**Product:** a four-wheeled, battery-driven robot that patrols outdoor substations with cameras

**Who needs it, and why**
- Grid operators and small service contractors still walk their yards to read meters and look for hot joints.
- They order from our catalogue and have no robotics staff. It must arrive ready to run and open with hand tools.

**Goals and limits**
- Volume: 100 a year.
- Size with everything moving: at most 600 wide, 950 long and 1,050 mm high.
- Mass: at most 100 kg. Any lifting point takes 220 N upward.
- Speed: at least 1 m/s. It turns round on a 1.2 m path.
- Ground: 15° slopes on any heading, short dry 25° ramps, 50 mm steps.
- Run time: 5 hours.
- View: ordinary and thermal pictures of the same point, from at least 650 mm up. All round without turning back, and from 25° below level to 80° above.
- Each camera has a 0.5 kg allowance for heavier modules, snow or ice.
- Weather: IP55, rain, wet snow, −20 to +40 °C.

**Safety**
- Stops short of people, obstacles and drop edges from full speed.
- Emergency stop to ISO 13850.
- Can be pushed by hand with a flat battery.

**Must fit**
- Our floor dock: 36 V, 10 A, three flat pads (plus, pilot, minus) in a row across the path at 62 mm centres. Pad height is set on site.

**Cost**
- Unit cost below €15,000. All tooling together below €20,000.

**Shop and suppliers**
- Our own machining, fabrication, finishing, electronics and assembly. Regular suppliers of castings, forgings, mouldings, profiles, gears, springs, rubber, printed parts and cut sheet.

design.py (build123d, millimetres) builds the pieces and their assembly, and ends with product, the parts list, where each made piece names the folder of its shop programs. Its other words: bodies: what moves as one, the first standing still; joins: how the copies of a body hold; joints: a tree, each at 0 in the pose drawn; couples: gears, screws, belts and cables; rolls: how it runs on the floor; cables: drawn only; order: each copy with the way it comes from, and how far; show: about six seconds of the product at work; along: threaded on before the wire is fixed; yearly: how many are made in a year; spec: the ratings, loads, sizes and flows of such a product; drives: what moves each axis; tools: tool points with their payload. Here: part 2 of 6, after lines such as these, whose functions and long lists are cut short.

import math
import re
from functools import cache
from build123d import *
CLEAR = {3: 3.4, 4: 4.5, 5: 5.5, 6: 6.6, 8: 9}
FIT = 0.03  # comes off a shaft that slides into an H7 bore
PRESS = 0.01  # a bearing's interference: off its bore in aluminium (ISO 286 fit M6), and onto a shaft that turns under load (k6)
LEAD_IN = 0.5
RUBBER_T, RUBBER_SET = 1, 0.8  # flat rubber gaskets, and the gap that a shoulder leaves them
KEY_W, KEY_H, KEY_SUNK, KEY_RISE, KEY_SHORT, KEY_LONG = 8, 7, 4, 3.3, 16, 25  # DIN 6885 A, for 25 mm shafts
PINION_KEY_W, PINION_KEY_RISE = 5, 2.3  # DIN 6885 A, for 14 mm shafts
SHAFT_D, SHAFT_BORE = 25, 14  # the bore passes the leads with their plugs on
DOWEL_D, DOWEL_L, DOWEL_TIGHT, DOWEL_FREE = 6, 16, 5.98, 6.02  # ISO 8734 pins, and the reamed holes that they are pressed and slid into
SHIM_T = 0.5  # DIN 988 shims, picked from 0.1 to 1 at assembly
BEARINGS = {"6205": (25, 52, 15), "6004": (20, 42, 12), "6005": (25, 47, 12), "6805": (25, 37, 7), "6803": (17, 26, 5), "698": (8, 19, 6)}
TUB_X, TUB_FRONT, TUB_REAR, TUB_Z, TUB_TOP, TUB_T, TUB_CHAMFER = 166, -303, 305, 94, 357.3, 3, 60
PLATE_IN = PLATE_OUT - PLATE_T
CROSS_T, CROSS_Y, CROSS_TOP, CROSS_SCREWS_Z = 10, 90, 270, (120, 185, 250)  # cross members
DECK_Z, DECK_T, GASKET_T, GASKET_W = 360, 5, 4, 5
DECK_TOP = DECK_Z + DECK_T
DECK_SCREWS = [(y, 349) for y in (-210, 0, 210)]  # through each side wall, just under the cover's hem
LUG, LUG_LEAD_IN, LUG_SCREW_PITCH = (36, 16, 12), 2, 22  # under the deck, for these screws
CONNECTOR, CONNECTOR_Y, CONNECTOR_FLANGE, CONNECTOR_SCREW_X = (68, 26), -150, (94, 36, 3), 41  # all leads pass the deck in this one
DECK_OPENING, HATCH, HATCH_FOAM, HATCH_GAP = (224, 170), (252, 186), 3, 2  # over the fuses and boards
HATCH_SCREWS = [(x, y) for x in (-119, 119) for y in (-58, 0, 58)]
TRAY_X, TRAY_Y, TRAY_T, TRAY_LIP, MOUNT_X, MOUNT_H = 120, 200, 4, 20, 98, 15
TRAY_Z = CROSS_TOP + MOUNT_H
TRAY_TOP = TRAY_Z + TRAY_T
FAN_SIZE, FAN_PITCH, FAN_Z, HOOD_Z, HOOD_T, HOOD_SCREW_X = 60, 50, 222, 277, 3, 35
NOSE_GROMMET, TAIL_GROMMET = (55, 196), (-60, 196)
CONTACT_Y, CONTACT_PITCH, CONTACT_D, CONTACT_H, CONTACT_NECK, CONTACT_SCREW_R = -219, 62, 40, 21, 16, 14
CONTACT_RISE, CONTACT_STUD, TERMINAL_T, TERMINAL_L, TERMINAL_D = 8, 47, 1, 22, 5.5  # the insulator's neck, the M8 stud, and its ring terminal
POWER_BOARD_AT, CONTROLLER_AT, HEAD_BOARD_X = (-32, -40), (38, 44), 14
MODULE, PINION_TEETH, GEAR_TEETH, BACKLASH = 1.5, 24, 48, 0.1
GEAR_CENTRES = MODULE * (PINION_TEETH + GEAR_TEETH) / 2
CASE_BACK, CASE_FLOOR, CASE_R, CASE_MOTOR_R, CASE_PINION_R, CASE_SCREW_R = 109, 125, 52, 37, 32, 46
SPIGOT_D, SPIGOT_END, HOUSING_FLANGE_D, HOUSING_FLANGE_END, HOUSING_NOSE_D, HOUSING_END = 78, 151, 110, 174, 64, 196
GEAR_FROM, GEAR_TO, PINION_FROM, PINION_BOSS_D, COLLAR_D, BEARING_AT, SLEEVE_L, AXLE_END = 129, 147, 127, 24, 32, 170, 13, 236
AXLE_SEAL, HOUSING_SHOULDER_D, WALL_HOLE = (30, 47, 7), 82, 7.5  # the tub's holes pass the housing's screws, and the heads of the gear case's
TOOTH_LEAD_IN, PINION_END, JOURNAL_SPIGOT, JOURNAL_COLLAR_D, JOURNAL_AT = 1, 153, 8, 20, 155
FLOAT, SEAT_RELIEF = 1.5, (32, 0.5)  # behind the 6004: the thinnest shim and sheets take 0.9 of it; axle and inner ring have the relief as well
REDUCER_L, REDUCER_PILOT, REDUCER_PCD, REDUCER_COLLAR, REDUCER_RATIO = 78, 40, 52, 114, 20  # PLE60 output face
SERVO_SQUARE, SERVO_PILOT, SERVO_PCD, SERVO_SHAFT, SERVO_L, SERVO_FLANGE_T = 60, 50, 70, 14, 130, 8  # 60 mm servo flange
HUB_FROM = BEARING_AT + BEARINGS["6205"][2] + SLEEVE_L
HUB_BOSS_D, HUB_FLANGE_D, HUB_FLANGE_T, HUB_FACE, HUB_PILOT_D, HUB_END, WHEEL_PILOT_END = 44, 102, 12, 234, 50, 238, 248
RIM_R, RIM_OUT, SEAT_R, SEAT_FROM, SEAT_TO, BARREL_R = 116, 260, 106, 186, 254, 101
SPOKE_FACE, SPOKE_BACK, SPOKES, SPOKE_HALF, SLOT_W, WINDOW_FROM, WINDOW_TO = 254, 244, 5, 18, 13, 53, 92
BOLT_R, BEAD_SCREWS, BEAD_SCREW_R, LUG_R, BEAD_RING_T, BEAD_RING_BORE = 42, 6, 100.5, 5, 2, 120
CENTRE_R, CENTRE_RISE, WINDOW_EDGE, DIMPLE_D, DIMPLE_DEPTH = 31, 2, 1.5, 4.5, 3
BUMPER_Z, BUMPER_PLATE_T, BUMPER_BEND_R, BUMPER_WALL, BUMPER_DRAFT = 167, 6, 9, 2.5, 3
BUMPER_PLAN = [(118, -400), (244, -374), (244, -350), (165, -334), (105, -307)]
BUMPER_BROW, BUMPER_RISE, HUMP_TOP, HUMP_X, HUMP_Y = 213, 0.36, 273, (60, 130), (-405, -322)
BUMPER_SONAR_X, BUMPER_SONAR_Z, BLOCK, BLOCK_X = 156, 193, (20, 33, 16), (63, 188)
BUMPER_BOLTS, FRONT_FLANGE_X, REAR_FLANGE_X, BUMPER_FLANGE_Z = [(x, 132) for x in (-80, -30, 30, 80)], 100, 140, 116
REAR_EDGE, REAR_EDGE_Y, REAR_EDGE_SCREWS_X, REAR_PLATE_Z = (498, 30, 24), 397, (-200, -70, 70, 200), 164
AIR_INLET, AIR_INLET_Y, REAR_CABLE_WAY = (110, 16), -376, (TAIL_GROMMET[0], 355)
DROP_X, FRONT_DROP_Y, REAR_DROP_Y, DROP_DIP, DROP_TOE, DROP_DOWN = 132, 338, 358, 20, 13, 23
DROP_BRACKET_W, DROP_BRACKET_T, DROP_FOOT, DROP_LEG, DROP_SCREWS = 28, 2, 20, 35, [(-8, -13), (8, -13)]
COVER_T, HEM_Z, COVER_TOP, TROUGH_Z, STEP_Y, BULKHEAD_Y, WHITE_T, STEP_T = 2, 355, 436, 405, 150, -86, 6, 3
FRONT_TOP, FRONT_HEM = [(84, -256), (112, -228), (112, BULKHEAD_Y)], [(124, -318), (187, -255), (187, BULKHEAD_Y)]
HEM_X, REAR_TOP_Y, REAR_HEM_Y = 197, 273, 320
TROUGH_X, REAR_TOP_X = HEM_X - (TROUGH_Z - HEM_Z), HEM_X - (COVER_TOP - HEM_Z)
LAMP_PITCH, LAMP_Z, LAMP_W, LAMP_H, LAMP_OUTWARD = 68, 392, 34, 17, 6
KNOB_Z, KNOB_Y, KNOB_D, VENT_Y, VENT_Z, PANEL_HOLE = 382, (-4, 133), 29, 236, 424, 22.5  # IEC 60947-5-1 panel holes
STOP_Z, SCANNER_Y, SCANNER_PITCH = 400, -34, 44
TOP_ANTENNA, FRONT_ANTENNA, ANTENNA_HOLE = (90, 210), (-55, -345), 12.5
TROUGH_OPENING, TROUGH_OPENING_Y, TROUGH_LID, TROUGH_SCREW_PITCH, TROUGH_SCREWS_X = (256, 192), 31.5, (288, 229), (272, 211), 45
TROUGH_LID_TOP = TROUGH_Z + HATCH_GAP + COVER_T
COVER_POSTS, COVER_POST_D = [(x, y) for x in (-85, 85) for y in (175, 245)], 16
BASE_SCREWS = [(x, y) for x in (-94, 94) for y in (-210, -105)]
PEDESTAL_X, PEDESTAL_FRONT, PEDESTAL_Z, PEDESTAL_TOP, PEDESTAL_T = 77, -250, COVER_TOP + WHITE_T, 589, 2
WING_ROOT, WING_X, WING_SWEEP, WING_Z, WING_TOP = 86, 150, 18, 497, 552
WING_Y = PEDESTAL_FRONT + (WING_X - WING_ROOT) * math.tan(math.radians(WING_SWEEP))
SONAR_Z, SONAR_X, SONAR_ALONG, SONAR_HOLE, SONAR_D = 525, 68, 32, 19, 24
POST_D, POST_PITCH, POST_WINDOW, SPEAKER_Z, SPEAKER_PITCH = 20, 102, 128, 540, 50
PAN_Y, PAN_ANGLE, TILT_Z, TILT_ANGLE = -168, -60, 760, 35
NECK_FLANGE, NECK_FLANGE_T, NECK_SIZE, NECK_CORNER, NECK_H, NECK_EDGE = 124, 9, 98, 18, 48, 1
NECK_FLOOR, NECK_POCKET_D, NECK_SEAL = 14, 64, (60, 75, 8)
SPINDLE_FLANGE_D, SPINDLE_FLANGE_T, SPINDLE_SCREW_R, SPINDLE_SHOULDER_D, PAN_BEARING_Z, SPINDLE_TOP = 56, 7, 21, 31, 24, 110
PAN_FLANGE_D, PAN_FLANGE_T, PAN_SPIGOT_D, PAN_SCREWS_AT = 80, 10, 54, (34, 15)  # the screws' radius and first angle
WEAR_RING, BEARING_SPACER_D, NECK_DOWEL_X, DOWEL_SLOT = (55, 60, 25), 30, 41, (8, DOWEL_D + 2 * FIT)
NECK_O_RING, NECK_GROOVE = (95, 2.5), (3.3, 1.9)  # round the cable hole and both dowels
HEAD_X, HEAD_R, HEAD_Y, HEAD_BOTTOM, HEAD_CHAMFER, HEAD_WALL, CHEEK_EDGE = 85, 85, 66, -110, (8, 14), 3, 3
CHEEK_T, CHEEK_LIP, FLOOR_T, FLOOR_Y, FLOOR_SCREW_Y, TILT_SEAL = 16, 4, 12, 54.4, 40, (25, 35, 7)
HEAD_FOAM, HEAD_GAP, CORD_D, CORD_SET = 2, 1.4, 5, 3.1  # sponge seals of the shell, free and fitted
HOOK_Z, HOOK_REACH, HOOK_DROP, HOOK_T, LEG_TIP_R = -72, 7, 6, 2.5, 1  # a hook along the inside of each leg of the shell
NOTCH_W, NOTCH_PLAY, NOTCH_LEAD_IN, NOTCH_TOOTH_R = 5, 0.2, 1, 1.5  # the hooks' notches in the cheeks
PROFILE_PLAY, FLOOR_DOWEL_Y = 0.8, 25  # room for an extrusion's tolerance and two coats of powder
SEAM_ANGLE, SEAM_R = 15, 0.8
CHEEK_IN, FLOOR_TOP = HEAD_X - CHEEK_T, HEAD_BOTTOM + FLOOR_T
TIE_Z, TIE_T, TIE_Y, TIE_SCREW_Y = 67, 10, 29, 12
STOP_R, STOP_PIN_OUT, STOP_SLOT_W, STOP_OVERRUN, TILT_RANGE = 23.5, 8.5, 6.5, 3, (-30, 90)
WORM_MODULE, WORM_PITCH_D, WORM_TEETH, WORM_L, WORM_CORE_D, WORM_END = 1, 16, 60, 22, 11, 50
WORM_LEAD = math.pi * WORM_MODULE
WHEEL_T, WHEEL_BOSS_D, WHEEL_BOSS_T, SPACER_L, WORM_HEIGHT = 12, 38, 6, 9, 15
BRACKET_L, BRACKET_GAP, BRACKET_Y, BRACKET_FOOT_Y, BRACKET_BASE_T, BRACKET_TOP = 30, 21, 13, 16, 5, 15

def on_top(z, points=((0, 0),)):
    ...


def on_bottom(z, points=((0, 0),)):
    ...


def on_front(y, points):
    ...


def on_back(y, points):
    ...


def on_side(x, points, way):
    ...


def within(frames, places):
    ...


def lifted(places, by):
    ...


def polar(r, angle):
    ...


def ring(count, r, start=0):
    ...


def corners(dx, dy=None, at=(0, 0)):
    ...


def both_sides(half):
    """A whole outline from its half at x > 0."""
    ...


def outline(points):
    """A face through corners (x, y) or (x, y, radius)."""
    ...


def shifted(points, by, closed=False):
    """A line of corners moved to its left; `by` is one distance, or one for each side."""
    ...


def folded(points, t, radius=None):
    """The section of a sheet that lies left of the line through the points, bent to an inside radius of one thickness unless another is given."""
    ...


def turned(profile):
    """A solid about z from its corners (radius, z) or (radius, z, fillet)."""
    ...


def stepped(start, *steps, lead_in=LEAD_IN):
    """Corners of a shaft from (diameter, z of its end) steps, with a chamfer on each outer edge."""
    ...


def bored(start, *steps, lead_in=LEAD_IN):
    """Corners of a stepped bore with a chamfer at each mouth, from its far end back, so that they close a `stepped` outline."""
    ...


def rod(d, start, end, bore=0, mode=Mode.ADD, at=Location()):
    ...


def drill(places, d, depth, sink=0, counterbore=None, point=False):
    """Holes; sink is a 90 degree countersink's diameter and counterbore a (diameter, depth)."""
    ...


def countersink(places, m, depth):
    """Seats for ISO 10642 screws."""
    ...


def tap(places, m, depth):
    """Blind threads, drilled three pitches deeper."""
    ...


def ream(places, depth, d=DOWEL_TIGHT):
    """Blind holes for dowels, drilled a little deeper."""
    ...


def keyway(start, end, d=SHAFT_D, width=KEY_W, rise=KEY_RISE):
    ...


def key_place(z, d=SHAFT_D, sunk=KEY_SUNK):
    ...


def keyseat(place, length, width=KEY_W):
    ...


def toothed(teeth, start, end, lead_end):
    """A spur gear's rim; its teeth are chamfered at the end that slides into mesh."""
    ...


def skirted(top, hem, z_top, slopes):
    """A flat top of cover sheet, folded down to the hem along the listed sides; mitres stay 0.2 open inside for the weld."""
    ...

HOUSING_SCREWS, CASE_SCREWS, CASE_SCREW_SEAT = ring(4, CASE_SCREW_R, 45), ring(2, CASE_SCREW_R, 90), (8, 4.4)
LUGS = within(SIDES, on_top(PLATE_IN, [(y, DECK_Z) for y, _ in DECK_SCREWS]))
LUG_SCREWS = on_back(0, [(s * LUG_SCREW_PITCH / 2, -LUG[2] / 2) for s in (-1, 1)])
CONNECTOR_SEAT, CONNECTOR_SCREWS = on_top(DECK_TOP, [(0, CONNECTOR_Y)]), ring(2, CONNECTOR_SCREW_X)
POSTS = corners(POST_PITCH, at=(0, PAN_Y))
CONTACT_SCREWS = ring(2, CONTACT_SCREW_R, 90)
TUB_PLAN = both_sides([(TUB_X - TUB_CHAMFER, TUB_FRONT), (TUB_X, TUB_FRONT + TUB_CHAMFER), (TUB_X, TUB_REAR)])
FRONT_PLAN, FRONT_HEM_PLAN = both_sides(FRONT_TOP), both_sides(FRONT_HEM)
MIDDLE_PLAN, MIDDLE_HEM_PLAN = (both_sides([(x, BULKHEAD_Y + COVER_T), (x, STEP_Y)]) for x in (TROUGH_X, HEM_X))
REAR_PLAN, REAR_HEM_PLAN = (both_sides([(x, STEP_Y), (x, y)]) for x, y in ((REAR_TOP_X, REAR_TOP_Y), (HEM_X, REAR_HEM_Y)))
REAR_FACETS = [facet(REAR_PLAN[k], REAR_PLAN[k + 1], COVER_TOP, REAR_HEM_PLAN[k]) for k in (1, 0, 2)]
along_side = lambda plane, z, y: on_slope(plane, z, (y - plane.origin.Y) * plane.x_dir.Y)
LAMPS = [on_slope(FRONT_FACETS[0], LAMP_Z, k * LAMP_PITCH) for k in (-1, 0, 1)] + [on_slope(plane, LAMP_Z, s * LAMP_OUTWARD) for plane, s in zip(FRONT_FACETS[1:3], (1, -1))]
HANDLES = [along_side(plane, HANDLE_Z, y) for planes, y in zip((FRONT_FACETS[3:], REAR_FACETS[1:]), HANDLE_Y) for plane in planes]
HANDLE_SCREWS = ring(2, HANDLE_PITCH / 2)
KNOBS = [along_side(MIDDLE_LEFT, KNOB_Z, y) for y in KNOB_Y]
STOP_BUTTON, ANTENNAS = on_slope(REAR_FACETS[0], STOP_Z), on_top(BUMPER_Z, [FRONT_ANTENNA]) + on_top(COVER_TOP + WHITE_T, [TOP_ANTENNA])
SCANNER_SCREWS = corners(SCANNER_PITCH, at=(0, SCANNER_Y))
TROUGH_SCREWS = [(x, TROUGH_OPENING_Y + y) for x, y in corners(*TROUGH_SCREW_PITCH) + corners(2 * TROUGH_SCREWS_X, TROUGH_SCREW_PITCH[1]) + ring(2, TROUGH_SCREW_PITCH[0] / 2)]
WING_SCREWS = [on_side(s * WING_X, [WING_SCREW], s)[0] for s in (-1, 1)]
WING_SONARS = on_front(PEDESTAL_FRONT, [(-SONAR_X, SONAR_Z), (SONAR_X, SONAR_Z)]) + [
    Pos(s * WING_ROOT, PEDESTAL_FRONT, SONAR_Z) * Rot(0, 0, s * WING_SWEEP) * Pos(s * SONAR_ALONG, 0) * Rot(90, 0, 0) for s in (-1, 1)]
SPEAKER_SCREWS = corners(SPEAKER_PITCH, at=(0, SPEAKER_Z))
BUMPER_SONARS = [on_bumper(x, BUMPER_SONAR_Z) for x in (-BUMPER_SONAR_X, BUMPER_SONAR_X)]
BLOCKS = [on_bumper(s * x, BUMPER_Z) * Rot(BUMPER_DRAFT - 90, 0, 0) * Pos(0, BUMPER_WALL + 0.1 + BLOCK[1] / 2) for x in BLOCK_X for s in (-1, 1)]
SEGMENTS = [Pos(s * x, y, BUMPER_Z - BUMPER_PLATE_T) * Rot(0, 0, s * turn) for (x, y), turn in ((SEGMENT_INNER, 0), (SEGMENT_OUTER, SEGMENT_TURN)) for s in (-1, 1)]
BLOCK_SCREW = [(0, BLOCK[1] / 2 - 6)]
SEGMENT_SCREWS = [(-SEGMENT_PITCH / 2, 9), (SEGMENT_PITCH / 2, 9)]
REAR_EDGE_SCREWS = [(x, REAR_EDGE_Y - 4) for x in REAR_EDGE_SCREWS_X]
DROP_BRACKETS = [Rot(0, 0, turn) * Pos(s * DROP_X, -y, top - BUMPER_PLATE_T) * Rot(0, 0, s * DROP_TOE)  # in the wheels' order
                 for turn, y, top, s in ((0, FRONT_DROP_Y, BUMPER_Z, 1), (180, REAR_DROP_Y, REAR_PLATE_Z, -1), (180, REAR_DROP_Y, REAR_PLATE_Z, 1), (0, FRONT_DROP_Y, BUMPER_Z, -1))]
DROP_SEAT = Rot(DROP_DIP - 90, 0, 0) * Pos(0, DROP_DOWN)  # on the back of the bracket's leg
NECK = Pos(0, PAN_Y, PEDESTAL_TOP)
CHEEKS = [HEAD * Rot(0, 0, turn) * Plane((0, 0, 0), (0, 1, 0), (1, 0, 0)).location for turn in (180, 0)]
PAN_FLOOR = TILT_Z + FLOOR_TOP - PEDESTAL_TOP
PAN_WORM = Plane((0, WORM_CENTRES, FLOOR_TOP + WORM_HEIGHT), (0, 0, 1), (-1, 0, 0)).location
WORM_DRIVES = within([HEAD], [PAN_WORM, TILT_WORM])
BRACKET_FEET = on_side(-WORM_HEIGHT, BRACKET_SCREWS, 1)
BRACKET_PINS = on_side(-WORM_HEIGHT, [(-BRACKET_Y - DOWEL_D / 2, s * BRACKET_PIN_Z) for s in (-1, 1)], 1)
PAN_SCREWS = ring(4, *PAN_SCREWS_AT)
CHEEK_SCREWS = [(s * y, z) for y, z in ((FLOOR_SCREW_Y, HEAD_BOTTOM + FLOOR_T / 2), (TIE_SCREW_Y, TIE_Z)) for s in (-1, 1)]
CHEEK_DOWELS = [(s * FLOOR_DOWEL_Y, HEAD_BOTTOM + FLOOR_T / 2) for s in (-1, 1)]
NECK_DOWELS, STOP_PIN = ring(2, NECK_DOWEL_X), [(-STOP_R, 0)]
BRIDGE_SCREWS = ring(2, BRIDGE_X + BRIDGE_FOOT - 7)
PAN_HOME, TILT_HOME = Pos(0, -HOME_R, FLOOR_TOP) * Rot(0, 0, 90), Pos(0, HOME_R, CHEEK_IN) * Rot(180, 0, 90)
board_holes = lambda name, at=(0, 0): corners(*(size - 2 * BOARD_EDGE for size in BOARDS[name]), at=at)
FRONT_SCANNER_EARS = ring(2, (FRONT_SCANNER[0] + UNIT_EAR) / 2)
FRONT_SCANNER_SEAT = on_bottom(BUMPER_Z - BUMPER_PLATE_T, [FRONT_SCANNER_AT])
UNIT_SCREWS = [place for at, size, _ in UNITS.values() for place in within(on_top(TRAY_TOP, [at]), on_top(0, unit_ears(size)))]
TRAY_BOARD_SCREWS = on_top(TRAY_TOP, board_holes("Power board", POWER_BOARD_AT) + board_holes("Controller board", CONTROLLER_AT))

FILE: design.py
def make_tray():
    with BuildPart() as tray:
        with BuildSketch(Plane.XZ):
            add(folded([(-TRAY_X, TRAY_Z + TRAY_LIP), (-TRAY_X, TRAY_Z), (TRAY_X, TRAY_Z), (TRAY_X, TRAY_Z + TRAY_LIP)], TRAY_T))
        extrude(amount=TRAY_Y, both=True)
        drill(on_top(TRAY_TOP, corners(2 * MOUNT_X, 2 * CROSS_Y)), CLEAR[5], TRAY_T)
        drill(UNIT_SCREWS, 4, TRAY_T)
        drill(TRAY_BOARD_SCREWS, 3, TRAY_T)
    return tray.part


def make_deck():
    """Closes the tub and carries the posts, so that the cover doesn't carry the head. With one plug pulled through the hatch and six screws out of the
    tub's sides, it lifts off by the handles with cover and head on it, and lays open computer, drivers, motors and fans."""
    with BuildPart() as deck:
        with BuildSketch(Plane.XY.offset(DECK_Z)):
            add(outline([(*p, 4) for p in shifted(TUB_PLAN, -1, closed=True)]))
            RectangleRounded(*DECK_OPENING, 12, mode=Mode.SUBTRACT)
            with Locations((0, CONNECTOR_Y)):
                RectangleRounded(CONNECTOR[0] + 1, CONNECTOR[1] + 1, 3, mode=Mode.SUBTRACT)
        extrude(amount=DECK_T)
        for points, d in ((HATCH_SCREWS, 4), (POSTS, CLEAR[8]), (COVER_POSTS, CLEAR[5])):
            drill(on_top(DECK_TOP, points), d, DECK_T)
        drill(lifted(within(LUGS, LUG_SCREWS), DECK_T), CLEAR[4], DECK_T)
        drill(within(CONNECTOR_SEAT, on_top(0, CONNECTOR_SCREWS)), 4, DECK_T)
    return deck.part


def lug_section():
    _, high, thick = LUG
    return Plane.YZ * outline([(0, 0), (LUG_LEAD_IN - high, 0), (-high, -LUG_LEAD_IN), (-high, -thick), (0, -thick)])


def make_deck_lug():
    """Guides the deck in between the side plates, and takes a screw from outside."""
    with BuildPart() as lug:
        extrude(lug_section(), LUG[0] / 2, both=True)
        drill(on_top(0, [(0, DECK_SCREWS[0][1] - DECK_Z)]), 5, LUG[2])
        tap(LUG_SCREWS, 4, 9)
    return lug.part


def make_hatch():
    """Lifts out through the trough, to reach the fuses and both boards."""
    with BuildPart() as hatch:
        with BuildSketch(Plane.XY.offset(DECK_TOP + HATCH_GAP)):
            RectangleRounded(*HATCH, 16)
            with Locations(*HATCH_SCREWS):
                Circle(CLEAR[4] / 2, mode=Mode.SUBTRACT)
        extrude(amount=DECK_T)
    return hatch.part


def make_hatch_gasket():
    """Closed-cell foam; spacers in its holes let the hatch press it by a third."""
    with BuildPart() as gasket:
        with BuildSketch(Plane.XY.offset(DECK_TOP + HATCH_GAP)):
            RectangleRounded(*HATCH, 16)
            RectangleRounded(*DECK_OPENING, 12, mode=Mode.SUBTRACT)
            with Locations(*HATCH_SCREWS):
                Circle(4, mode=Mode.SUBTRACT)
        extrude(amount=-HATCH_FOAM)
    return gasket.part


def make_deck_gasket():
    """Closed-cell foam that the tub's rim presses by a third."""
    with BuildPart() as gasket:
        with BuildSketch(Plane.XY.offset(DECK_Z)):
            add(outline([(*p, 5) for p in shifted(TUB_PLAN, -1, closed=True)]))
            add(outline([(*p, 2) for p in shifted(TUB_PLAN, GASKET_W - 2, closed=True)]), mode=Mode.SUBTRACT)
        extrude(amount=-GASKET_T)
    return gasket.part


def post(d, length, m, depth):
    with BuildPart() as part:
        add(turned([(0, 0), *stepped(0, (d, length)), (0, length)]))
        tap(on_top(length) + on_bottom(0), m, depth)
    return part.part


def make_post():
    """Four of these carry the head."""
    return post(POST_D, PEDESTAL_TOP - WHITE_T - DECK_TOP, 8, 20)


def make_cover_post():
    return post(COVER_POST_D, COVER_TOP - COVER_T - DECK_TOP, 5, 14)


def make_contact_insulator():
    """Bedded in sealant under the tub's floor."""
    with BuildPart() as insulator:
        add(turned([(0, -CONTACT_H), *stepped(-CONTACT_H, (CONTACT_D, 0), (CONTACT_NECK, CONTACT_RISE), lead_in=1), (0, CONTACT_RISE)]))
        drill(on_top(CONTACT_RISE), 8, CONTACT_H + CONTACT_RISE)
        tap(on_top(0, CONTACT_SCREWS), 4, 12)
    return insulator.part


# ---------------------------------------------------------------- Bumpers

def bumper_height(x, y):
    """The shell's top: it rises rearward from the brow, and swells into a hump over the front fan."""
    ease = lambda v, a, b: (lambda u: u * u * (3 - 2 * u))(min(max((v - a) / (b - a), 0), 1))
    wing = BUMPER_BROW + BUMPER_RISE * (y - BUMPER_PLAN[0][1] - (BUMPER_PLAN[1][1] - BUMPER_PLAN[0][1]) * (x / BUMPER_PLAN[1][0]) ** 2)
    hump = BUMPER_BROW + (HUMP_TOP - BUMPER_BROW) * ease(y, *HUMP_Y)
    return hump + (wing - hump) * ease(abs(x), *HUMP_X)


def bumper_body(wall, bottom):
    """The shell's outside, or with a wall the room in it, down to the given height."""
    def crown(x, y):
        slope = math.hypot(bumper_height(x + 0.5, y) - bumper_height(x - 0.5, y), bumper_height(x, y + 0.5) - bumper_height(x, y - 0.5))
        return Vector(x, y, bumper_height(x, y) - wall * math.hypot(1, slope))

    sections = []
    for x in range(-260, 261, 20):
        top = [crown(x, y) for y in range(-410, -289, 15)]
        feet = [Vector(x, p.Y, bottom - 5) for p in (top[-1], top[0])]
        sections.append(Wire([Edge.make_spline(top, parameters=list(range(len(top)))), *Wire.make_polygon([top[-1], *feet, top[0]], close=False).edges()]))
    lean = math.tan(math.radians(BUMPER_DRAFT))
    radii = [20 - wall, 7 - wall, 7 - wall, 30 + wall, 20 - wall]
    plan = lambda z: outline([(*p, r) for p, r in zip(shifted(both_sides(BUMPER_PLAN), wall + (z - BUMPER_Z) * lean, closed=True), radii + radii[::-1])])
    with BuildPart() as body:
        loft([Pos(0, 0, z) * plan(z) for z in (bottom, HUMP_TOP + 5)], ruled=True)
        add(Solid.make_loft(sections), mode=Mode.INTERSECT)
        fillet(body.faces().sort_by(Axis.Z)[-1].edges(), 5 - wall)
    return body.part


BUMPER_VENTS = [(-26, FAN_Z), (0, FAN_Z), (26, FAN_Z), NOSE_GROMMET]


def make_bumper_shell():
    with BuildPart() as shell:
        add(bumper_body(0, BUMPER_Z + 0.3))  # its blocks seat on the plate, and its trimmed edge stays clear
        add(bumper_body(BUMPER_WALL, BUMPER_Z - 1), mode=Mode.SUBTRACT)
        drill(BUMPER_SONARS, SONAR_HOLE, 2 * BUMPER_WALL)
        drill(on_back(BUMPER_PLAN[-1][1], BUMPER_VENTS), 20, 10)
    return shell.part


def block_section():
    _, deep, high = BLOCK
    return Plane.YZ * outline([(-deep / 2, 0), (deep / 2, 0), (deep / 2, high), (high * math.tan(math.radians(BUMPER_DRAFT)) - deep / 2, high)])


def make_bumper_block():
    """Glued inside the shell to take a screw."""
    with BuildPart() as block:
        extrude(block_section(), BLOCK[0] / 2, both=True)
        drill(on_bottom(0, BLOCK_SCREW), 3.3, BLOCK[2])
    return block.part


def shelf(plan, top, wall_y, flange_x, brackets):
    """A bumper plate: its flat, and a flange folded down against the tub's wall."""
    way, t = math.copysign(1, wall_y), BUMPER_PLATE_T
    root = wall_y + way * (t + BUMPER_BEND_R + 3)
    extrude(Pos(0, 0, top) * outline(both_sides([*plan, (flange_x + 4, root), (flange_x, root)])), -t)
    line = [(root, top), (wall_y, top), (wall_y, BUMPER_FLANGE_Z)]
    extrude(Plane.YZ * folded(line[::int(way)], t, BUMPER_BEND_R), flange_x, both=True)
    drill((on_back if way > 0 else on_front)(wall_y + way * t, BUMPER_BOLTS), CLEAR[8], t)
    drill(within(brackets, on_bottom(0, DROP_SCREWS)), 4, t)


def make_bumper_plate():
    with BuildPart() as plate:
        shelf([(*p, 5) for p in shifted(both_sides(BUMPER_PLAN), -1.5, closed=True)[:4]], BUMPER_Z, TUB_FRONT, FRONT_FLANGE_X, DROP_BRACKETS[::3])
        drill(ANTENNAS[:1], ANTENNA_HOLE, BUMPER_PLATE_T)
        drill(FRONT_SCANNER_SEAT, 10, BUMPER_PLATE_T)
        drill(within(FRONT_SCANNER_SEAT, on_top(0, FRONT_SCANNER_EARS)), 4, BUMPER_PLATE_T)
        drill(within(BLOCKS, on_top(0, BLOCK_SCREW)), CLEAR[4], BUMPER_PLATE_T)
        drill(lifted(within(SEGMENTS, on_top(0, SEGMENT_SCREWS)), BUMPER_PLATE_T), CLEAR[4], BUMPER_PLATE_T)
        with BuildSketch(Plane.XY.offset(BUMPER_Z)):  # air inlet and cable way
            with Locations((0, AIR_INLET_Y)):
                SlotOverall(*AIR_INLET)
        extrude(amount=-BUMPER_PLATE_T, mode=Mode.SUBTRACT)
    return plate.part


def make_rear_bumper_plate():
    half = REAR_EDGE[0] / 2 - 14
    with BuildPart() as plate:
        shelf([(half, REAR_EDGE_Y + 6, 5), (half, REAR_EDGE_Y - 22, 5)], REAR_PLATE_Z, TUB_REAR, REAR_FLANGE_X, DROP_BRACKETS[1:3])
        drill(on_top(REAR_PLATE_Z, REAR_EDGE_SCREWS), CLEAR[4], BUMPER_PLATE_T)
        drill(on_top(REAR_PLATE_Z, [REAR_CABLE_WAY]), 16, BUMPER_PLATE_T)
    return plate.part


def make_sensor_bracket():
    """Hangs under a bumper plate and aims a drop sensor under the bumper's switches."""
    with BuildPart() as bracket:
        with BuildSketch(Plane.YZ):
            add(folded([polar(DROP_LEG, DROP_DIP - 90), (0, 0), (-DROP_FOOT, 0)], DROP_BRACKET_T))
        extrude(amount=DROP_BRACKET_W / 2, both=True)
        drill(on_top(0, DROP_SCREWS), CLEAR[4], DROP_BRACKET_T)
        drill([DROP_SEAT], 12.2, DROP_BRACKET_T)
    return bracket.part


# ---------------------------------------------------------------- Cover and pedestal

def half_round(width, height):
    with BuildSketch() as window:
        Circle(width / 2)
        with Locations((0, width / 2 - height)):
            Rectangle(width, width, align=(Align.CENTER, Align.MAX), mode=Mode.SUBTRACT)
        fillet(window.vertices(), 1.5)
    return window.sketch


def make_front_cover():
    with BuildPart() as cover:
        skirted(FRONT_PLAN, FRONT_HEM_PLAN, COVER_TOP, (0, 1, 3, 4, 5))
        with BuildSketch(Plane.XY.offset(COVER_TOP)):
            with Locations((0, PAN_Y)):
                RectangleRounded(POST_WINDOW, POST_WINDOW, 12)
        extrude(amount=-COVER_T, mode=Mode.SUBTRACT)
        for place in LAMPS:
            extrude(place * half_round(LAMP_W, LAMP_H), -COVER_T, mode=Mode.SUBTRACT)
        drill(on_top(COVER_TOP, BASE_SCREWS), CLEAR[5], COVER_T)
        drill(within(HANDLES[:2], on_top(0, HANDLE_SCREWS)), 6.4, COVER_T)  # for M5 clinch nuts
    return cover.part


def make_middle_cover():
    with BuildPart() as cover:
        skirted(MIDDLE_PLAN, MIDDLE_HEM_PLAN, TROUGH_Z, (0, 2))
        with BuildSketch(Plane.XY.offset(TROUGH_Z)):  # over the deck's hatch
            with Locations((0, TROUGH_OPENING_Y)):
                RectangleRounded(*TROUGH_OPENING, 6)
        extrude(amount=-COVER_T, mode=Mode.SUBTRACT)
        drill(KNOBS, PANEL_HOLE, COVER_T)
        drill(on_top(TROUGH_Z, TROUGH_SCREWS), 6.4, COVER_T)  # for M5 clinch nuts
    return cover.part


def make_trough_lid():
    """Carries the laser scanner, which is bedded in sealant."""
    with BuildPart() as lid:
        with BuildSketch(Plane.XY.offset(TROUGH_Z + HATCH_GAP)):
            with Locations((0, TROUGH_OPENING_Y)):
                RectangleRounded(*TROUGH_LID, 6)
        extrude(amount=COVER_T)
        for points, d in ((TROUGH_SCREWS, CLEAR[5]), (SCANNER_SCREWS, CLEAR[4]), ([(0, SCANNER_Y)], 20)):
            drill(on_top(TROUGH_LID_TOP, points), d, COVER_T)
    return lid.part


def make_trough_gasket():
    """Closed-cell foam; spacers in its holes let the trough's lid press it by a third, and melt water runs off down the slopes."""
    with BuildPart() as gasket:
        with BuildSketch(Plane.XY.offset(TROUGH_Z + HATCH_GAP)):
            with Locations((0, TROUGH_OPENING_Y)):
                RectangleRounded(*TROUGH_LID, 6)
                RectangleRounded(*TROUGH_OPENING, 6, mode=Mode.SUBTRACT)
            with Locations(*TROUGH_SCREWS):
                Circle(4, mode=Mode.SUBTRACT)
        extrude(amount=-HATCH_FOAM)
    return gasket.part


def make_rear_cover():
    with BuildPart() as cover:
        skirted(REAR_PLAN, REAR_HEM_PLAN, COVER_TOP, (0, 1, 2))
        with BuildSketch(Plane.XY.offset(COVER_TOP)):  # reaches the stop button's plugs
            with Locations((0, (STEP_Y + REAR_TOP_Y) / 2)):
                RectangleRounded(130, 80, 12)
        with BuildSketch(*(along_side(plane, VENT_Z, VENT_Y) for plane in REAR_FACETS[1:])):
            SlotOverall(20, 8)
        extrude(amount=-COVER_T, mode=Mode.SUBTRACT)
        drill(on_top(COVER_TOP, COVER_POSTS), CLEAR[5], COVER_T)
        drill(within(HANDLES[2:], on_top(0, HANDLE_SCREWS)), 6.4, COVER_T)  # for M5 clinch nuts
        drill([STOP_BUTTON], PANEL_HOLE, COVER_T)
        drill(on_top(COVER_TOP, [TOP_ANTENNA]), 24, COVER_T)  # clears the antenna's nut
    return cover.part


def make_bulkhead():
    """Closes the step between the front and the middle cover."""
    knee = FRONT_HEM[2][0] + (FRONT_TOP[2][0] - FRONT_HEM[2][0]) * (TROUGH_Z - HEM_Z) / (COVER_TOP - HEM_Z)
    with BuildPart() as bulkhead:
        with BuildSketch(Plane.XZ.offset(-BULKHEAD_Y)):
            add(outline(both_sides([(PLATE_IN - 20, TROUGH_Z - 14, 6), (TUB_X + 5, DECK_TOP + 3, 3), (TUB_X + 5, HEM_Z), (HEM_X, HEM_Z, 0.6),
                                    (TROUGH_X, TROUGH_Z), (knee, TROUGH_Z), (FRONT_TOP[2][0], COVER_TOP)])))
        extrude(amount=-COVER_T)
    return bulkhead.part


def make_step_panel():
    """Dark panel that closes the raised rear part toward the trough."""
    with BuildPart() as panel:
        with BuildSketch(Plane.XZ.offset(-STEP_Y)):
            add(outline(both_sides([(TROUGH_X - 2, TROUGH_Z, 0.6), (REAR_TOP_X - 2, COVER_TOP)])))
        extrude(amount=STEP_T)
    return panel.part


def make_lid():
    with BuildPart() as lid:
        with BuildSketch(Plane.XY.offset(COVER_TOP)):
            add(outline(both_sides([(REAR_TOP_X, STEP_Y - STEP_T - 1, 3), (REAR_TOP_X, REAR_TOP_Y, 3)])))
        extrude(amount=WHITE_T)
        countersink(on_top(COVER_TOP + WHITE_T, COVER_POSTS), 5, WHITE_T)
        drill(ANTENNAS[1:], ANTENNA_HOLE, WHITE_T)
    return lid.part


def make_pedestal_base():
    with BuildPart() as base:
        with BuildSketch(Plane.XY.offset(COVER_TOP)):
            add(outline([(*p, 3) for p in FRONT_PLAN]))
            with Locations((0, PAN_Y)):
                RectangleRounded(POST_WINDOW, POST_WINDOW, 12, mode=Mode.SUBTRACT)
        extrude(amount=WHITE_T)
        drill(on_top(PEDESTAL_Z, BASE_SCREWS), 5, WHITE_T)
    return base.part


WING_LINE = [(WING_ROOT, PEDESTAL_FRONT), (WING_X, WING_Y), (WING_X, BULKHEAD_Y)]


def make_pedestal_front():
    """The pedestal's face, with both wings folded back from it."""
    line = [*WING_LINE, (PEDESTAL_X + 0.3, BULKHEAD_Y)]
    with BuildPart() as front:
        with BuildSketch(Plane.XY.offset(WING_Z)):
            add(folded([(-x, y) for x, y in reversed(line)] + line, PEDESTAL_T))
        extrude(amount=WING_TOP - WING_Z)
        with BuildSketch(Plane.XZ.offset(-PEDESTAL_FRONT)):
            add(outline(both_sides([(PEDESTAL_X, PEDESTAL_Z), (PEDESTAL_X, PEDESTAL_TOP)])))
        extrude(amount=-PEDESTAL_T)
        drill(WING_SONARS, SONAR_HOLE, PEDESTAL_T)
        drill(WING_SCREWS, 3, PEDESTAL_T)  # each screw shuts the vent that its wing needs for welding and stoving
    return front.part


def make_pedestal_body():
    start = PEDESTAL_FRONT + PEDESTAL_T
    with BuildPart() as body:
        with BuildSketch(Plane.XY.offset(PEDESTAL_Z)):
            add(folded([(PEDESTAL_X, start), (PEDESTAL_X, BULKHEAD_Y), (-PEDESTAL_X, BULKHEAD_Y), (-PEDESTAL_X, start)], PEDESTAL_T))
        extrude(amount=PEDESTAL_TOP - PEDESTAL_Z)
        with BuildSketch(Plane.YZ):  # ways into the wings
            with Locations((start, SONAR_Z)):
                RectangleRounded(200, 40, 8)
        extrude(amount=PEDESTAL_X, both=True, mode=Mode.SUBTRACT)
        drill(on_back(BULKHEAD_Y, SPEAKER_SCREWS), CLEAR[4], PEDESTAL_T)
        drill(within(on_back(BULKHEAD_Y, [(0, SPEAKER_Z)]), on_top(0, [(0, 0), *ring(6, 9), *ring(12, 18)])), 4, PEDESTAL_T)
    return body.part

def make_wing_plate():
    """Closes a wing above or below."""
    inside = shifted([(PEDESTAL_X, PEDESTAL_FRONT), *WING_LINE, (PEDESTAL_X, BULKHEAD_Y)], PEDESTAL_T)
    with BuildPart() as plate:
        with BuildSketch():
            add(outline([inside[0], *((*p, PEDESTAL_T) for p in inside[1:-1]), inside[-1]]))
        extrude(amount=PEDESTAL_T / 2, both=True)
    return plate.part


def make_pedestal_top():
    """One of the neck's dowels has a hole and the other a slot, both cut after welding."""
    with BuildPart() as top:
        with BuildSketch(Plane.XY.offset(PEDESTAL_TOP)):
            add(outline(both_sides([(PEDESTAL_X - PEDESTAL_T, PEDESTAL_FRONT + PEDESTAL_T), (PEDESTAL_X - PEDESTAL_T, BULKHEAD_Y - PEDESTAL_T, PEDESTAL_T)])))
        extrude(amount=-WHITE_T)
        drill(on_top(PEDESTAL_TOP, POSTS), CLEAR[8], WHITE_T)
        drill([NECK], 40, WHITE_T)
        drill(within([NECK], on_top(0, NECK_DOWELS[:1])), DOWEL_FREE, WHITE_T)
        keyseat(NECK * Pos(*NECK_DOWELS[1], -WHITE_T), *DOWEL_SLOT)
    return top.part


# ---------------------------------------------------------------- Wheel drive

def case_outline():
    slant = math.degrees(math.acos((CASE_R - CASE_MOTOR_R) / GEAR_CENTRES))
    big = [Vector(polar(CASE_R, a)) for a in (slant, 180, -slant)]
    small = [Vector(polar(CASE_MOTOR_R, a)) + (GEAR_CENTRES, 0) for a in (-slant, 0, slant)]
    return Face(Wire([Edge.make_three_point_arc(*big), Edge.make_line(big[2], small[0]), Edge.make_three_point_arc(*small), Edge.make_line(small[2], big[0])]))


def make_gear_case():
    """Holds the reducer, and is packed with grease; the axle's inner bearing slides into it and floats. With the axle drawn out and its two screws
    undone through the tub's wall, it moves 6 inward and lifts out with its motor."""
    _, seat, wide = BEARINGS["6004"]
    motor = Pos(GEAR_CENTRES, 0)
    with BuildPart() as case:
        with BuildSketch(Plane.XY.offset(CASE_BACK)):
            add(case_outline())
        extrude(amount=PLATE_IN - CASE_BACK)
        drill(on_top(PLATE_IN), SPIGOT_D, PLATE_IN - CASE_FLOOR)
        drill([motor * Pos(0, 0, PLATE_IN)], 2 * CASE_PINION_R, PLATE_IN - CASE_FLOOR)
        drill(on_top(CASE_FLOOR), seat, wide + FLOAT, sink=seat + 2 * TOOTH_LEAD_IN)
        drill(on_top(CASE_FLOOR - wide - FLOAT), *SEAT_RELIEF)
        drill([motor * Pos(0, 0, CASE_FLOOR)], REDUCER_PILOT, CASE_FLOOR - CASE_BACK)
        drill(within([motor], on_top(CASE_FLOOR, ring(4, REDUCER_PCD / 2, 45))), CLEAR[5], CASE_FLOOR - CASE_BACK)
        tap(on_top(PLATE_IN, HOUSING_SCREWS), 6, 14)
        tap(on_top(PLATE_IN, CASE_SCREWS), 4, 11)
    return case.part


O_RING_AT, O_RING_GROOVE = PLATE_IN + 4, (2.7, 1.5)
CIRCLIP_D, CIRCLIP_T, CIRCLIP_PLAY, GEAR_CLIP_D, GEAR_CLIP_T, GEAR_CLIP_PLAY = 55, 2, 0.15, 23.9, 1.2, 0.1  # DIN 472 52 and DIN 471 25


def make_bearing_housing():
    """Its spigot lines up side plate and gear case."""
    _, seat, wide = BEARINGS["6205"]
    with BuildPart() as housing:
        add(turned(stepped(SPIGOT_END, (SPIGOT_D - FIT, TUB_X), (HOUSING_FLANGE_D, HOUSING_FLANGE_END), (HOUSING_NOSE_D, HOUSING_END))
                   + bored(SPIGOT_END, (seat - PRESS, BEARING_AT + wide), (seat - 10, HOUSING_END - AXLE_SEAL[2]), (AXLE_SEAL[1], HOUSING_END))))
        rod(HOUSING_FLANGE_D, TUB_X, TUB_X + RUBBER_SET, HOUSING_SHOULDER_D, Mode.SUBTRACT)
        rod(CIRCLIP_D, BEARING_AT - CIRCLIP_T - CIRCLIP_PLAY, BEARING_AT, mode=Mode.SUBTRACT)
        rod(SPIGOT_D, O_RING_AT - O_RING_GROOVE[0] / 2, O_RING_AT + O_RING_GROOVE[0] / 2, SPIGOT_D - 2 * O_RING_GROOVE[1], Mode.SUBTRACT)
        drill(on_top(HOUSING_FLANGE_END, HOUSING_SCREWS), CLEAR[6], HOUSING_FLANGE_END - TUB_X)
    return housing.part


def make_housing_gasket():
    """Seals the flange and its screw holes to the tub's wall."""
    with BuildPart() as gasket:
        with BuildSketch(Plane.XY.offset(TUB_X + RUBBER_SET)):
            Circle(HOUSING_FLANGE_D / 2 - 1)
            Circle(HOUSING_SHOULDER_D / 2 + 0.2, mode=Mode.SUBTRACT)
            with Locations(*HOUSING_SCREWS):
                Circle(CLEAR[6] / 2, mode=Mode.SUBTRACT)
        extrude(amount=-RUBBER_T)
    return gasket.part


GEAR_KEY, HUB_KEY = key_place((GEAR_FROM + GEAR_TO) / 2), key_place((HUB_FROM + AXLE_END) / 2)


def make_axle():
    """The end screw clamps hub, seal sleeve and bearing against its collar."""
    tip, _, wide = BEARINGS["6004"]
    with BuildPart() as axle:
        add(turned([(0, CASE_FLOOR - wide), *stepped(CASE_FLOOR - wide, (tip + PRESS, CASE_FLOOR), (SHAFT_D - FIT, GEAR_TO), (COLLAR_D, BEARING_AT),
                                                     (SHAFT_D + PRESS, HUB_FROM - SLEEVE_L), (SHAFT_D - PRESS, HUB_FROM), (SHAFT_D - FIT, AXLE_END)), (0, AXLE_END)]))
        rod(COLLAR_D, GEAR_FROM - GEAR_CLIP_T - GEAR_CLIP_PLAY, GEAR_FROM, GEAR_CLIP_D, Mode.SUBTRACT)
        keyseat(GEAR_KEY, KEY_SHORT)
        keyseat(HUB_KEY, KEY_LONG)
        tap(on_top(AXLE_END), 8, 18)
    return axle.part


def make_spur_gear():
    with BuildPart() as gear:
        toothed(GEAR_TEETH, GEAR_FROM, GEAR_TO, lead_end=GEAR_FROM)
        add(turned([(0, GEAR_TO), *bored(GEAR_FROM, (SHAFT_D, GEAR_TO)), (0, GEAR_FROM)]), mode=Mode.SUBTRACT)
        keyway(GEAR_FROM, GEAR_TO)
    return gear.part


def make_pinion():
    """It is carried at both ends: the reducer takes a third of the tooth force, 230 N at rated torque and 460 N at peak."""
    with BuildPart() as pinion:
        toothed(PINION_TEETH, PINION_FROM, GEAR_TO, lead_end=GEAR_TO)
        rod(PINION_BOSS_D, REDUCER_COLLAR, PINION_END)
        add(turned([(0, PINION_END), *bored(REDUCER_COLLAR, (SERVO_SHAFT, PINION_END)), (0, REDUCER_COLLAR)]), mode=Mode.SUBTRACT)
        keyway(REDUCER_COLLAR, PINION_END, SERVO_SHAFT, PINION_KEY_W, PINION_KEY_RISE)
    return pinion.part


JOURNAL_END = JOURNAL_AT + BEARINGS["6803"][2]
JOURNAL_SEAT = (9, 5.5)


def make_pinion_journal():
    """Centred in the pinion's bore, it clamps the pinion on the reducer's shaft and runs in the side plate's 6803."""
    start = PINION_END - JOURNAL_SPIGOT
    with BuildPart() as journal:
        add(turned([(0, start), *stepped(start, (SERVO_SHAFT - PRESS, PINION_END), (JOURNAL_COLLAR_D, JOURNAL_AT), (BEARINGS["6803"][0] + PRESS / 2, JOURNAL_END), lead_in=0.3),
                    (0, JOURNAL_END)]))
        drill(on_top(JOURNAL_END), CLEAR[5], JOURNAL_END - start, counterbore=JOURNAL_SEAT)
    return journal.part


def make_hub():
    """A V-ring on its boss runs on the bearing housing's nose, and keeps slush from lip seal, sleeve and keyway."""
    with BuildPart() as hub:
        add(turned(stepped(HUB_FROM, (HUB_BOSS_D, HUB_FACE - HUB_FLANGE_T), (HUB_FLANGE_D, HUB_FACE), (HUB_PILOT_D - 2 * FIT, HUB_END))
                   + bored(HUB_FROM, (SHAFT_D, HUB_END))))
        keyway(HUB_FROM, HUB_END)
        drill(on_top(HUB_FACE, ring(SPOKES, BOLT_R)), 8, HUB_FLANGE_T)
    return hub.part


def wheel_windows():
    """Five wide windows, and a slot down each of the five twin spokes."""
    with BuildSketch() as windows:
        Circle(WINDOW_TO)
        Circle(WINDOW_FROM, mode=Mode.SUBTRACT)
        with PolarLocations(RIM_R / 2, SPOKES):
            Rectangle(RIM_R, 2 * SPOKE_HALF, mode=Mode.SUBTRACT)
        fillet(windows.vertices(), 5)
        with PolarLocations((WINDOW_FROM + WINDOW_TO + 3) / 2, SPOKES):
            RectangleRounded(WINDOW_TO - WINDOW_FROM - 3, SLOT_W, 4.5)
    return windows.sketch


def wheel_inside(pad):
    """The cast inside, from the hub's pad out to the barrel's mouth."""
    return [(WINDOW_FROM - 4, pad), (WINDOW_FROM - 3.5, SPOKE_BACK, 3), (BARREL_R - 1.5, SPOKE_BACK, 3), (BARREL_R, SEAT_FROM)]


WHEEL_CENTRE = [(CENTRE_R, SPOKE_FACE), (CENTRE_R - 1, SPOKE_FACE + CENTRE_RISE, 1.5), (0, SPOKE_FACE + CENTRE_RISE)]


def wheel_lugs(start):
    """Ribs inside the barrel, with draft, for the bead ring's screws."""
    spread = LUG_R + (SPOKE_BACK - start) * math.tan(math.radians(1.5))
    barrel = Pos(-BEAD_SCREW_R, 0) * turned([(0, start), (SEAT_R - 1, start), (SEAT_R - 1, SEAT_TO), (0, SEAT_TO)])
    lug = turned([(0, start), (LUG_R, start), (spread, SPOKE_BACK + 1), (0, SPOKE_BACK + 1)]) & barrel
    return [Rot(0, 0, 360 * k / BEAD_SCREWS) * Pos(BEAD_SCREW_R, 0) * lug for k in range(BEAD_SCREWS)]


def make_wheel():
    with BuildPart() as wheel:
        add(turned([(0, WHEEL_PILOT_END), (HUB_PILOT_D / 2, WHEEL_PILOT_END), (HUB_PILOT_D / 2, HUB_FACE + LEAD_IN), (HUB_PILOT_D / 2 + LEAD_IN, HUB_FACE), *wheel_inside(HUB_FACE),
                    (SEAT_R - 1, SEAT_FROM), (SEAT_R, SEAT_FROM + 1), (SEAT_R, SEAT_TO), (RIM_R, SEAT_TO), (RIM_R, RIM_OUT, 2), (SEAT_R + 3, RIM_OUT),
                    (WINDOW_TO + 3, SPOKE_FACE), *WHEEL_CENTRE]))
        add(wheel_lugs(SEAT_FROM))
        extrude(Pos(0, 0, HUB_FACE) * wheel_windows(), SPOKE_FACE - HUB_FACE, mode=Mode.SUBTRACT)
        spokes = wheel.faces().filter_by(Plane.XY).filter_by_position(Axis.Z, SPOKE_FACE, SPOKE_FACE).sort_by(SortBy.AREA)[-1]
        chamfer([edge for wire in spokes.inner_wires() if len(wire.edges()) > 2 for edge in wire.edges()], WINDOW_EDGE)
        drill(on_top(SPOKE_FACE, ring(SPOKES, BOLT_R)), CLEAR[8], SPOKE_FACE - HUB_FACE, counterbore=(15, 8))
        drill(on_top(SPOKE_FACE, ring(SPOKES, BOLT_R, 180 / SPOKES)), DIMPLE_D, DIMPLE_DEPTH)
        tap(on_bottom(SEAT_FROM, ring(BEAD_SCREWS, BEAD_SCREW_R)), 4, 10)
    return wheel.part


def make_bead_ring():
    """Clamps the tyre against the rim and shields the wheel's back."""
    with BuildPart() as bead:
        with BuildSketch(Plane.XY.offset(SEAT_FROM)):
            Circle(RIM_R)
            Circle(BEAD_RING_BORE / 2, mode=Mode.SUBTRACT)
            with PolarLocations(BEAD_SCREW_R, BEAD_SCREWS):
                Circle(CLEAR[4] / 2, mode=Mode.SUBTRACT)
        extrude(amount=-BEAD_RING_T)
    return bead.part


# ---------------------------------------------------------------- Neck and head

def make_neck():
    with BuildPart() as neck:
        with BuildSketch():
            RectangleRounded(NECK_FLANGE, NECK_FLANGE, 11)
        extrude(amount=NECK_FLANGE_T)
        with BuildSketch():
            RectangleRounded(NECK_SIZE, NECK_SIZE, NECK_CORNER)
        extrude(amount=NECK_H)
        chamfer(neck.faces().sort_by(Axis.Z)[-1].edges(), NECK_EDGE)
        drill(on_top(NECK_H), NECK_SEAL[1], NECK_SEAL[2], sink=NECK_SEAL[1] + 2 * LEAD_IN)
        drill(on_top(NECK_H), NECK_POCKET_D, NECK_H - NECK_FLOOR)
        drill(on_top(NECK_FLOOR), SHAFT_D, NECK_FLOOR)
        drill(on_top(NECK_FLANGE_T, corners(POST_PITCH)), CLEAR[8], NECK_FLANGE_T)  # hexagon bolts, which a spanner reaches under the head
        rod(NECK_O_RING[0] + 2 * NECK_GROOVE[0], 0, NECK_GROOVE[1], NECK_O_RING[0], Mode.SUBTRACT)
        countersink(on_bottom(0, ring(4, SPINDLE_SCREW_R, 45)), 5, NECK_FLOOR)
        ream(on_bottom(0, NECK_DOWELS), DOWEL_L - WHITE_T)  # they keep the head's aim when it is taken off
    return neck.part


WHEEL_L = WHEEL_T + WHEEL_BOSS_T
WHEEL_KEY_AT = SPACER_L + WHEEL_L - KEY_LONG / 2 - 0.5  # one key drives the worm wheel and its spacer
SPINDLE_KEY, SPINDLE_NUT = key_place(PAN_FLOOR + WHEEL_KEY_AT), PAN_FLOOR + SPACER_L + WHEEL_L


def make_spindle():
    """Stands still in the neck. A KM5 locknut on its M25 x 1.5, at 25 N m, clamps wheel, spacers and both inner rings against its shoulder."""
    foot, flange = NECK_FLOOR - 8, NECK_FLOOR + SPINDLE_FLANGE_T
    with BuildPart() as spindle:
        add(turned(stepped(foot, (SHAFT_D - FIT, NECK_FLOOR), (SPINDLE_FLANGE_D, flange), (SPINDLE_SHOULDER_D, PAN_BEARING_Z), (SHAFT_D + PRESS / 2, PAN_FLOOR), (SHAFT_D, SPINDLE_TOP))
                   + bored(foot, (SHAFT_BORE, SPINDLE_TOP))))
        keyseat(SPINDLE_KEY, KEY_LONG)
        drill(on_top(flange, ring(4, SPINDLE_SCREW_R, 45)), 5, SPINDLE_FLANGE_T)
    return spindle.part


def make_pan_hub():
    """Turns round the spindle on two 6005 bearings; the neck's seal runs on a hardened ring, which is bonded and sealed onto it with retaining compound."""
    _, seat, wide = BEARINGS["6005"]
    face = PAN_FLOOR - FLOOR_T
    with BuildPart() as hub:
        add(turned(stepped(PAN_BEARING_Z, (WEAR_RING[0] - FIT, face - PAN_FLANGE_T), (PAN_FLANGE_D, face), (PAN_SPIGOT_D - FIT, PAN_FLOOR))
                   + bored(PAN_BEARING_Z, (seat - PRESS, PAN_BEARING_Z + wide), (seat - 5, PAN_FLOOR - wide), (seat - PRESS, PAN_FLOOR))))
        drill(on_top(face, PAN_SCREWS), 5, PAN_FLANGE_T)
    return hub.part


BEARING_SPACER_L = PAN_FLOOR - PAN_BEARING_Z - 2 * BEARINGS["6005"][2]


def make_bearing_spacer():
    """Faced to the measured length between the pan hub's shoulders, within 0.02, so that the locknut's force passes no ball."""
    with BuildPart() as spacer:
        add(turned(stepped(0, (BEARING_SPACER_D, BEARING_SPACER_L), lead_in=0.3) + bored(0, (SHAFT_D + 0.1, BEARING_SPACER_L), lead_in=0.3)))
    return spacer.part


def make_head_floor():
    """Its ends and the pan hub's flange get a film of sealant."""
    with BuildPart() as floor:
        with BuildSketch(Plane.XY.offset(HEAD_BOTTOM)):
            Rectangle(2 * CHEEK_IN, 2 * FLOOR_Y)
        extrude(amount=FLOOR_T)
        drill(on_top(FLOOR_TOP), PAN_SPIGOT_D, FLOOR_T)
        countersink(on_top(FLOOR_TOP, PAN_SCREWS), 5, FLOOR_T)
        tap(within([PAN_WORM], BRACKET_FEET), 5, 7)
        ream(within([PAN_WORM], BRACKET_PINS), DOWEL_L / 2)
        tap(on_top(FLOOR_TOP, BRIDGE_SCREWS), 4, 8.2)
        tap([PAN_HOME], 3, 7)
        for way in (-1, 1):
            tap(on_side(way * CHEEK_IN, CHEEK_SCREWS[:2], way), 5, 12)
            ream(on_side(way * CHEEK_IN, CHEEK_DOWELS, way), DOWEL_L / 2)
    return floor.part


def head_outline(inset=0):
    """The head seen from its side: a drum on a narrower foot."""
    foot = [(HEAD_Y - HEAD_CHAMFER[0], HEAD_BOTTOM), (HEAD_Y, HEAD_BOTTOM + HEAD_CHAMFER[1]), (HEAD_Y, 0)]
    low, knee, high = shifted(both_sides(foot), [inset, inset, 0, inset, inset, 0], closed=True)[:3]
    with BuildSketch() as side:
        Circle(HEAD_R - inset)
        add(outline(both_sides([low, (*knee, 8 - inset), high])))
        fillet([v for v in side.vertices() if abs(math.hypot(v.X, v.Y) - HEAD_R + inset) < 0.01 and abs(abs(v.X) - high[0]) < 0.01], 10.5 + inset)
    return side.sketch


SHELL_X, FOOT_LEAN = HEAD_X - CHEEK_LIP - HEAD_GAP, math.atan2(*HEAD_CHAMFER)
CORD_Y = FLOOR_Y + CORD_SET / 2
CORD_Z = HEAD_BOTTOM + (CORD_Y + (CORD_SET / 2 + HEAD_WALL) / math.cos(FOOT_LEAN) - HEAD_Y + HEAD_CHAMFER[0]) / math.tan(FOOT_LEAN)


LEG_Y = HEAD_Y - HEAD_WALL
HOOK_Y, HOOK_UNDER = LEG_Y - HOOK_REACH, HOOK_Z - HOOK_T


def shell_hooks():
    """Their ends catch in both cheeks, and hold the shell's open legs in against the sponge cords."""
    face, tip, root = HOOK_Y + HOOK_T, HOOK_UNDER - HOOK_DROP, 1
    hook = [(HEAD_Y, HOOK_Z + root), (LEG_Y, HOOK_Z + root), (LEG_Y, HOOK_Z, root), (HOOK_Y, HOOK_Z, HOOK_T), (HOOK_Y, tip, LEG_TIP_R), (face, tip, LEG_TIP_R),
            (face, HOOK_UNDER, root), (LEG_Y, HOOK_UNDER, root), (LEG_Y, HOOK_UNDER - root), (HEAD_Y, HOOK_UNDER - root)]
    return [outline([(s * y, *rest) for y, *rest in hook]) for s in (-1, 1)]


def head_section():
    with BuildSketch() as profile:
        add(head_outline())
        add(head_outline(HEAD_WALL), mode=Mode.SUBTRACT)
        fillet(profile.vertices().group_by(Axis.Y)[0].sort_by(Axis.X)[1:3], LEG_TIP_R)  # the legs' tips stay clear of the floor
        add(shell_hooks())
        with PolarLocations(HEAD_R, 2, 90 - SEAM_ANGLE, 2 * SEAM_ANGLE, endpoint=True):  # the seams along its top
            Circle(SEAM_R, mode=Mode.SUBTRACT)
    return profile.face()


def make_head_shell():
    """Both ends are faced, for the gaskets."""
    with BuildPart() as shell:
        extrude(head_section(), SHELL_X, both=True)
    return shell.part


def cheek_spigot():
    """It centres the shell, and leaves both lower corners free for the sponge cords."""
    with BuildSketch() as spigot:
        add(head_outline(HEAD_WALL + PROFILE_PLAY))
        for s in (-1, 1):
            add(outline([(s * FLOOR_Y, HEAD_BOTTOM - 1), (s * FLOOR_Y, FLOOR_TOP + 1, 10), (s * (FLOOR_Y + 15), FLOOR_TOP + 16), (s * (FLOOR_Y + 15), HEAD_BOTTOM - 1)]), mode=Mode.SUBTRACT)
    return spigot.sketch


def make_head_gasket():
    """Grey foam between the shell and a cheek, pressed by 30 %."""
    with BuildPart() as gasket:
        with BuildSketch(Plane.XY.offset(HEAD_X - CHEEK_LIP)):
            add(head_outline())
            add(cheek_spigot(), mode=Mode.SUBTRACT)
        extrude(amount=-HEAD_FOAM)
    return gasket.part


def cheek_pockets():
    with BuildSketch() as pockets:
        with Locations((0, -66)):
            RectangleRounded(88, 56, 10)
        with PolarLocations(58, 2, 45, 180):
            RectangleRounded(30, 40, 10)
    return pockets.sketch


def cheek_notches():
    """Each leaves a tooth between a hook and its leg. The hook is free up and down, and bears only outward."""
    face, top, r = HOOK_Y + HOOK_T + NOTCH_PLAY, HOOK_Z + (NOTCH_W - HOOK_T) / 2, NOTCH_W / 2
    back, mouth, end = face - NOTCH_W, HEAD_Y + NOTCH_W, HOOK_UNDER - HOOK_DROP - PROFILE_PLAY - r
    notch = [(mouth, top, r), (back, top, r), (back, end, r), (face, end, r), (face, top - NOTCH_W, NOTCH_TOOTH_R), (mouth, top - NOTCH_W, r)]
    return [outline([(s * y, *rest) for y, *rest in notch]) for s in (-1, 1)]


def make_cheek():
    """Both are alike, and slide off their dowels and bearings; the left one carries the tilt drive and the stop pin."""
    _, seat, wide = BEARINGS["6805"]
    with BuildPart() as cheek:
        extrude(Pos(0, 0, HEAD_X) * head_outline(), -CHEEK_LIP)
        fillet(cheek.faces().sort_by(Axis.Z)[-1].edges(), CHEEK_EDGE)
        extrude(Pos(0, 0, CHEEK_IN) * cheek_spigot(), CHEEK_T - CHEEK_LIP)
        extrude(Pos(0, 0, CHEEK_IN) * cheek_pockets(), CHEEK_T - CHEEK_LIP, mode=Mode.SUBTRACT)
        with BuildSketch(Plane.XY.offset(CHEEK_IN)):
            add(cheek_notches())
        extrude(amount=CHEEK_T - CHEEK_LIP, mode=Mode.SUBTRACT)
        with BuildSketch(Plane.XY.offset(CHEEK_IN)):  # their lead-in
            offset(cheek_notches(), NOTCH_LEAD_IN)
        extrude(amount=NOTCH_LEAD_IN, taper=45, mode=Mode.SUBTRACT)
        drill(on_top(HEAD_X), seat - 5, CHEEK_T)
        drill(on_bottom(CHEEK_IN), seat, wide, sink=seat + 2 * LEAD_IN)
        drill(on_top(HEAD_X), TILT_SEAL[1], TILT_SEAL[2], sink=TILT_SEAL[1] + 2 * LEAD_IN)
        countersink(on_top(HEAD_X, CHEEK_SCREWS), 5, CHEEK_T)
        tap(within([CHEEKS[0].inverse() * WORM_DRIVES[1]], BRACKET_FEET), 5, 7)
        ream(within([CHEEKS[0].inverse() * WORM_DRIVES[1]], BRACKET_PINS), DOWEL_L / 2)
        tap([TILT_HOME], 3, 7)
        ream(on_bottom(CHEEK_IN, STOP_PIN), DOWEL_L - STOP_PIN_OUT)
        ream(on_bottom(CHEEK_IN, CHEEK_DOWELS), DOWEL_L / 2 + 1, DOWEL_FREE)
    return cheek.part


def make_tie_bar():
    """Joins the cheeks at the top and carries the head board."""
    with BuildPart() as bar:
        with Locations((0, 0, TIE_Z)):
            Box(2 * CHEEK_IN, 2 * TIE_Y, TIE_T)
        drill(on_top(TIE_Z + TIE_T / 2, board_holes("Head board", (HEAD_BOARD_X, 0))), 3, TIE_T)
        for way in (-1, 1):
            tap(on_side(way * CHEEK_IN, CHEEK_SCREWS[2:], way), 5, 12)
    return bar.part


WORM_GROOVE_ROOT = WORM_LEAD / 2 - 2 * 1.25 * WORM_MODULE * math.tan(math.radians(20))
WORM_SHOULDER, WORM_FLAT = BRACKET_L - SHIM_T - BEARINGS["698"][2], (3.5, 8)


def worm_blank():
    journal, _, wide = BEARINGS["698"]
    steps = stepped(-BRACKET_GAP - wide, (journal + PRESS / 2, -BRACKET_GAP), (WORM_CORE_D, -WORM_L / 2), (WORM_PITCH_D + 2 * WORM_MODULE, WORM_L / 2),
                    (WORM_CORE_D, WORM_SHOULDER), (journal + PRESS / 2, BRACKET_L + 1), (journal - FIT, WORM_END))
    steps = [(r, z, 0.5) if (2 * r, 2 * abs(z)) == (WORM_CORE_D, WORM_L) else (r, z) for r, z in steps]  # no sharp corner beside the hardened thread
    return turned([(0, -BRACKET_GAP - wide), *steps, (0, WORM_END)]).rotate(Axis.Z, 100)
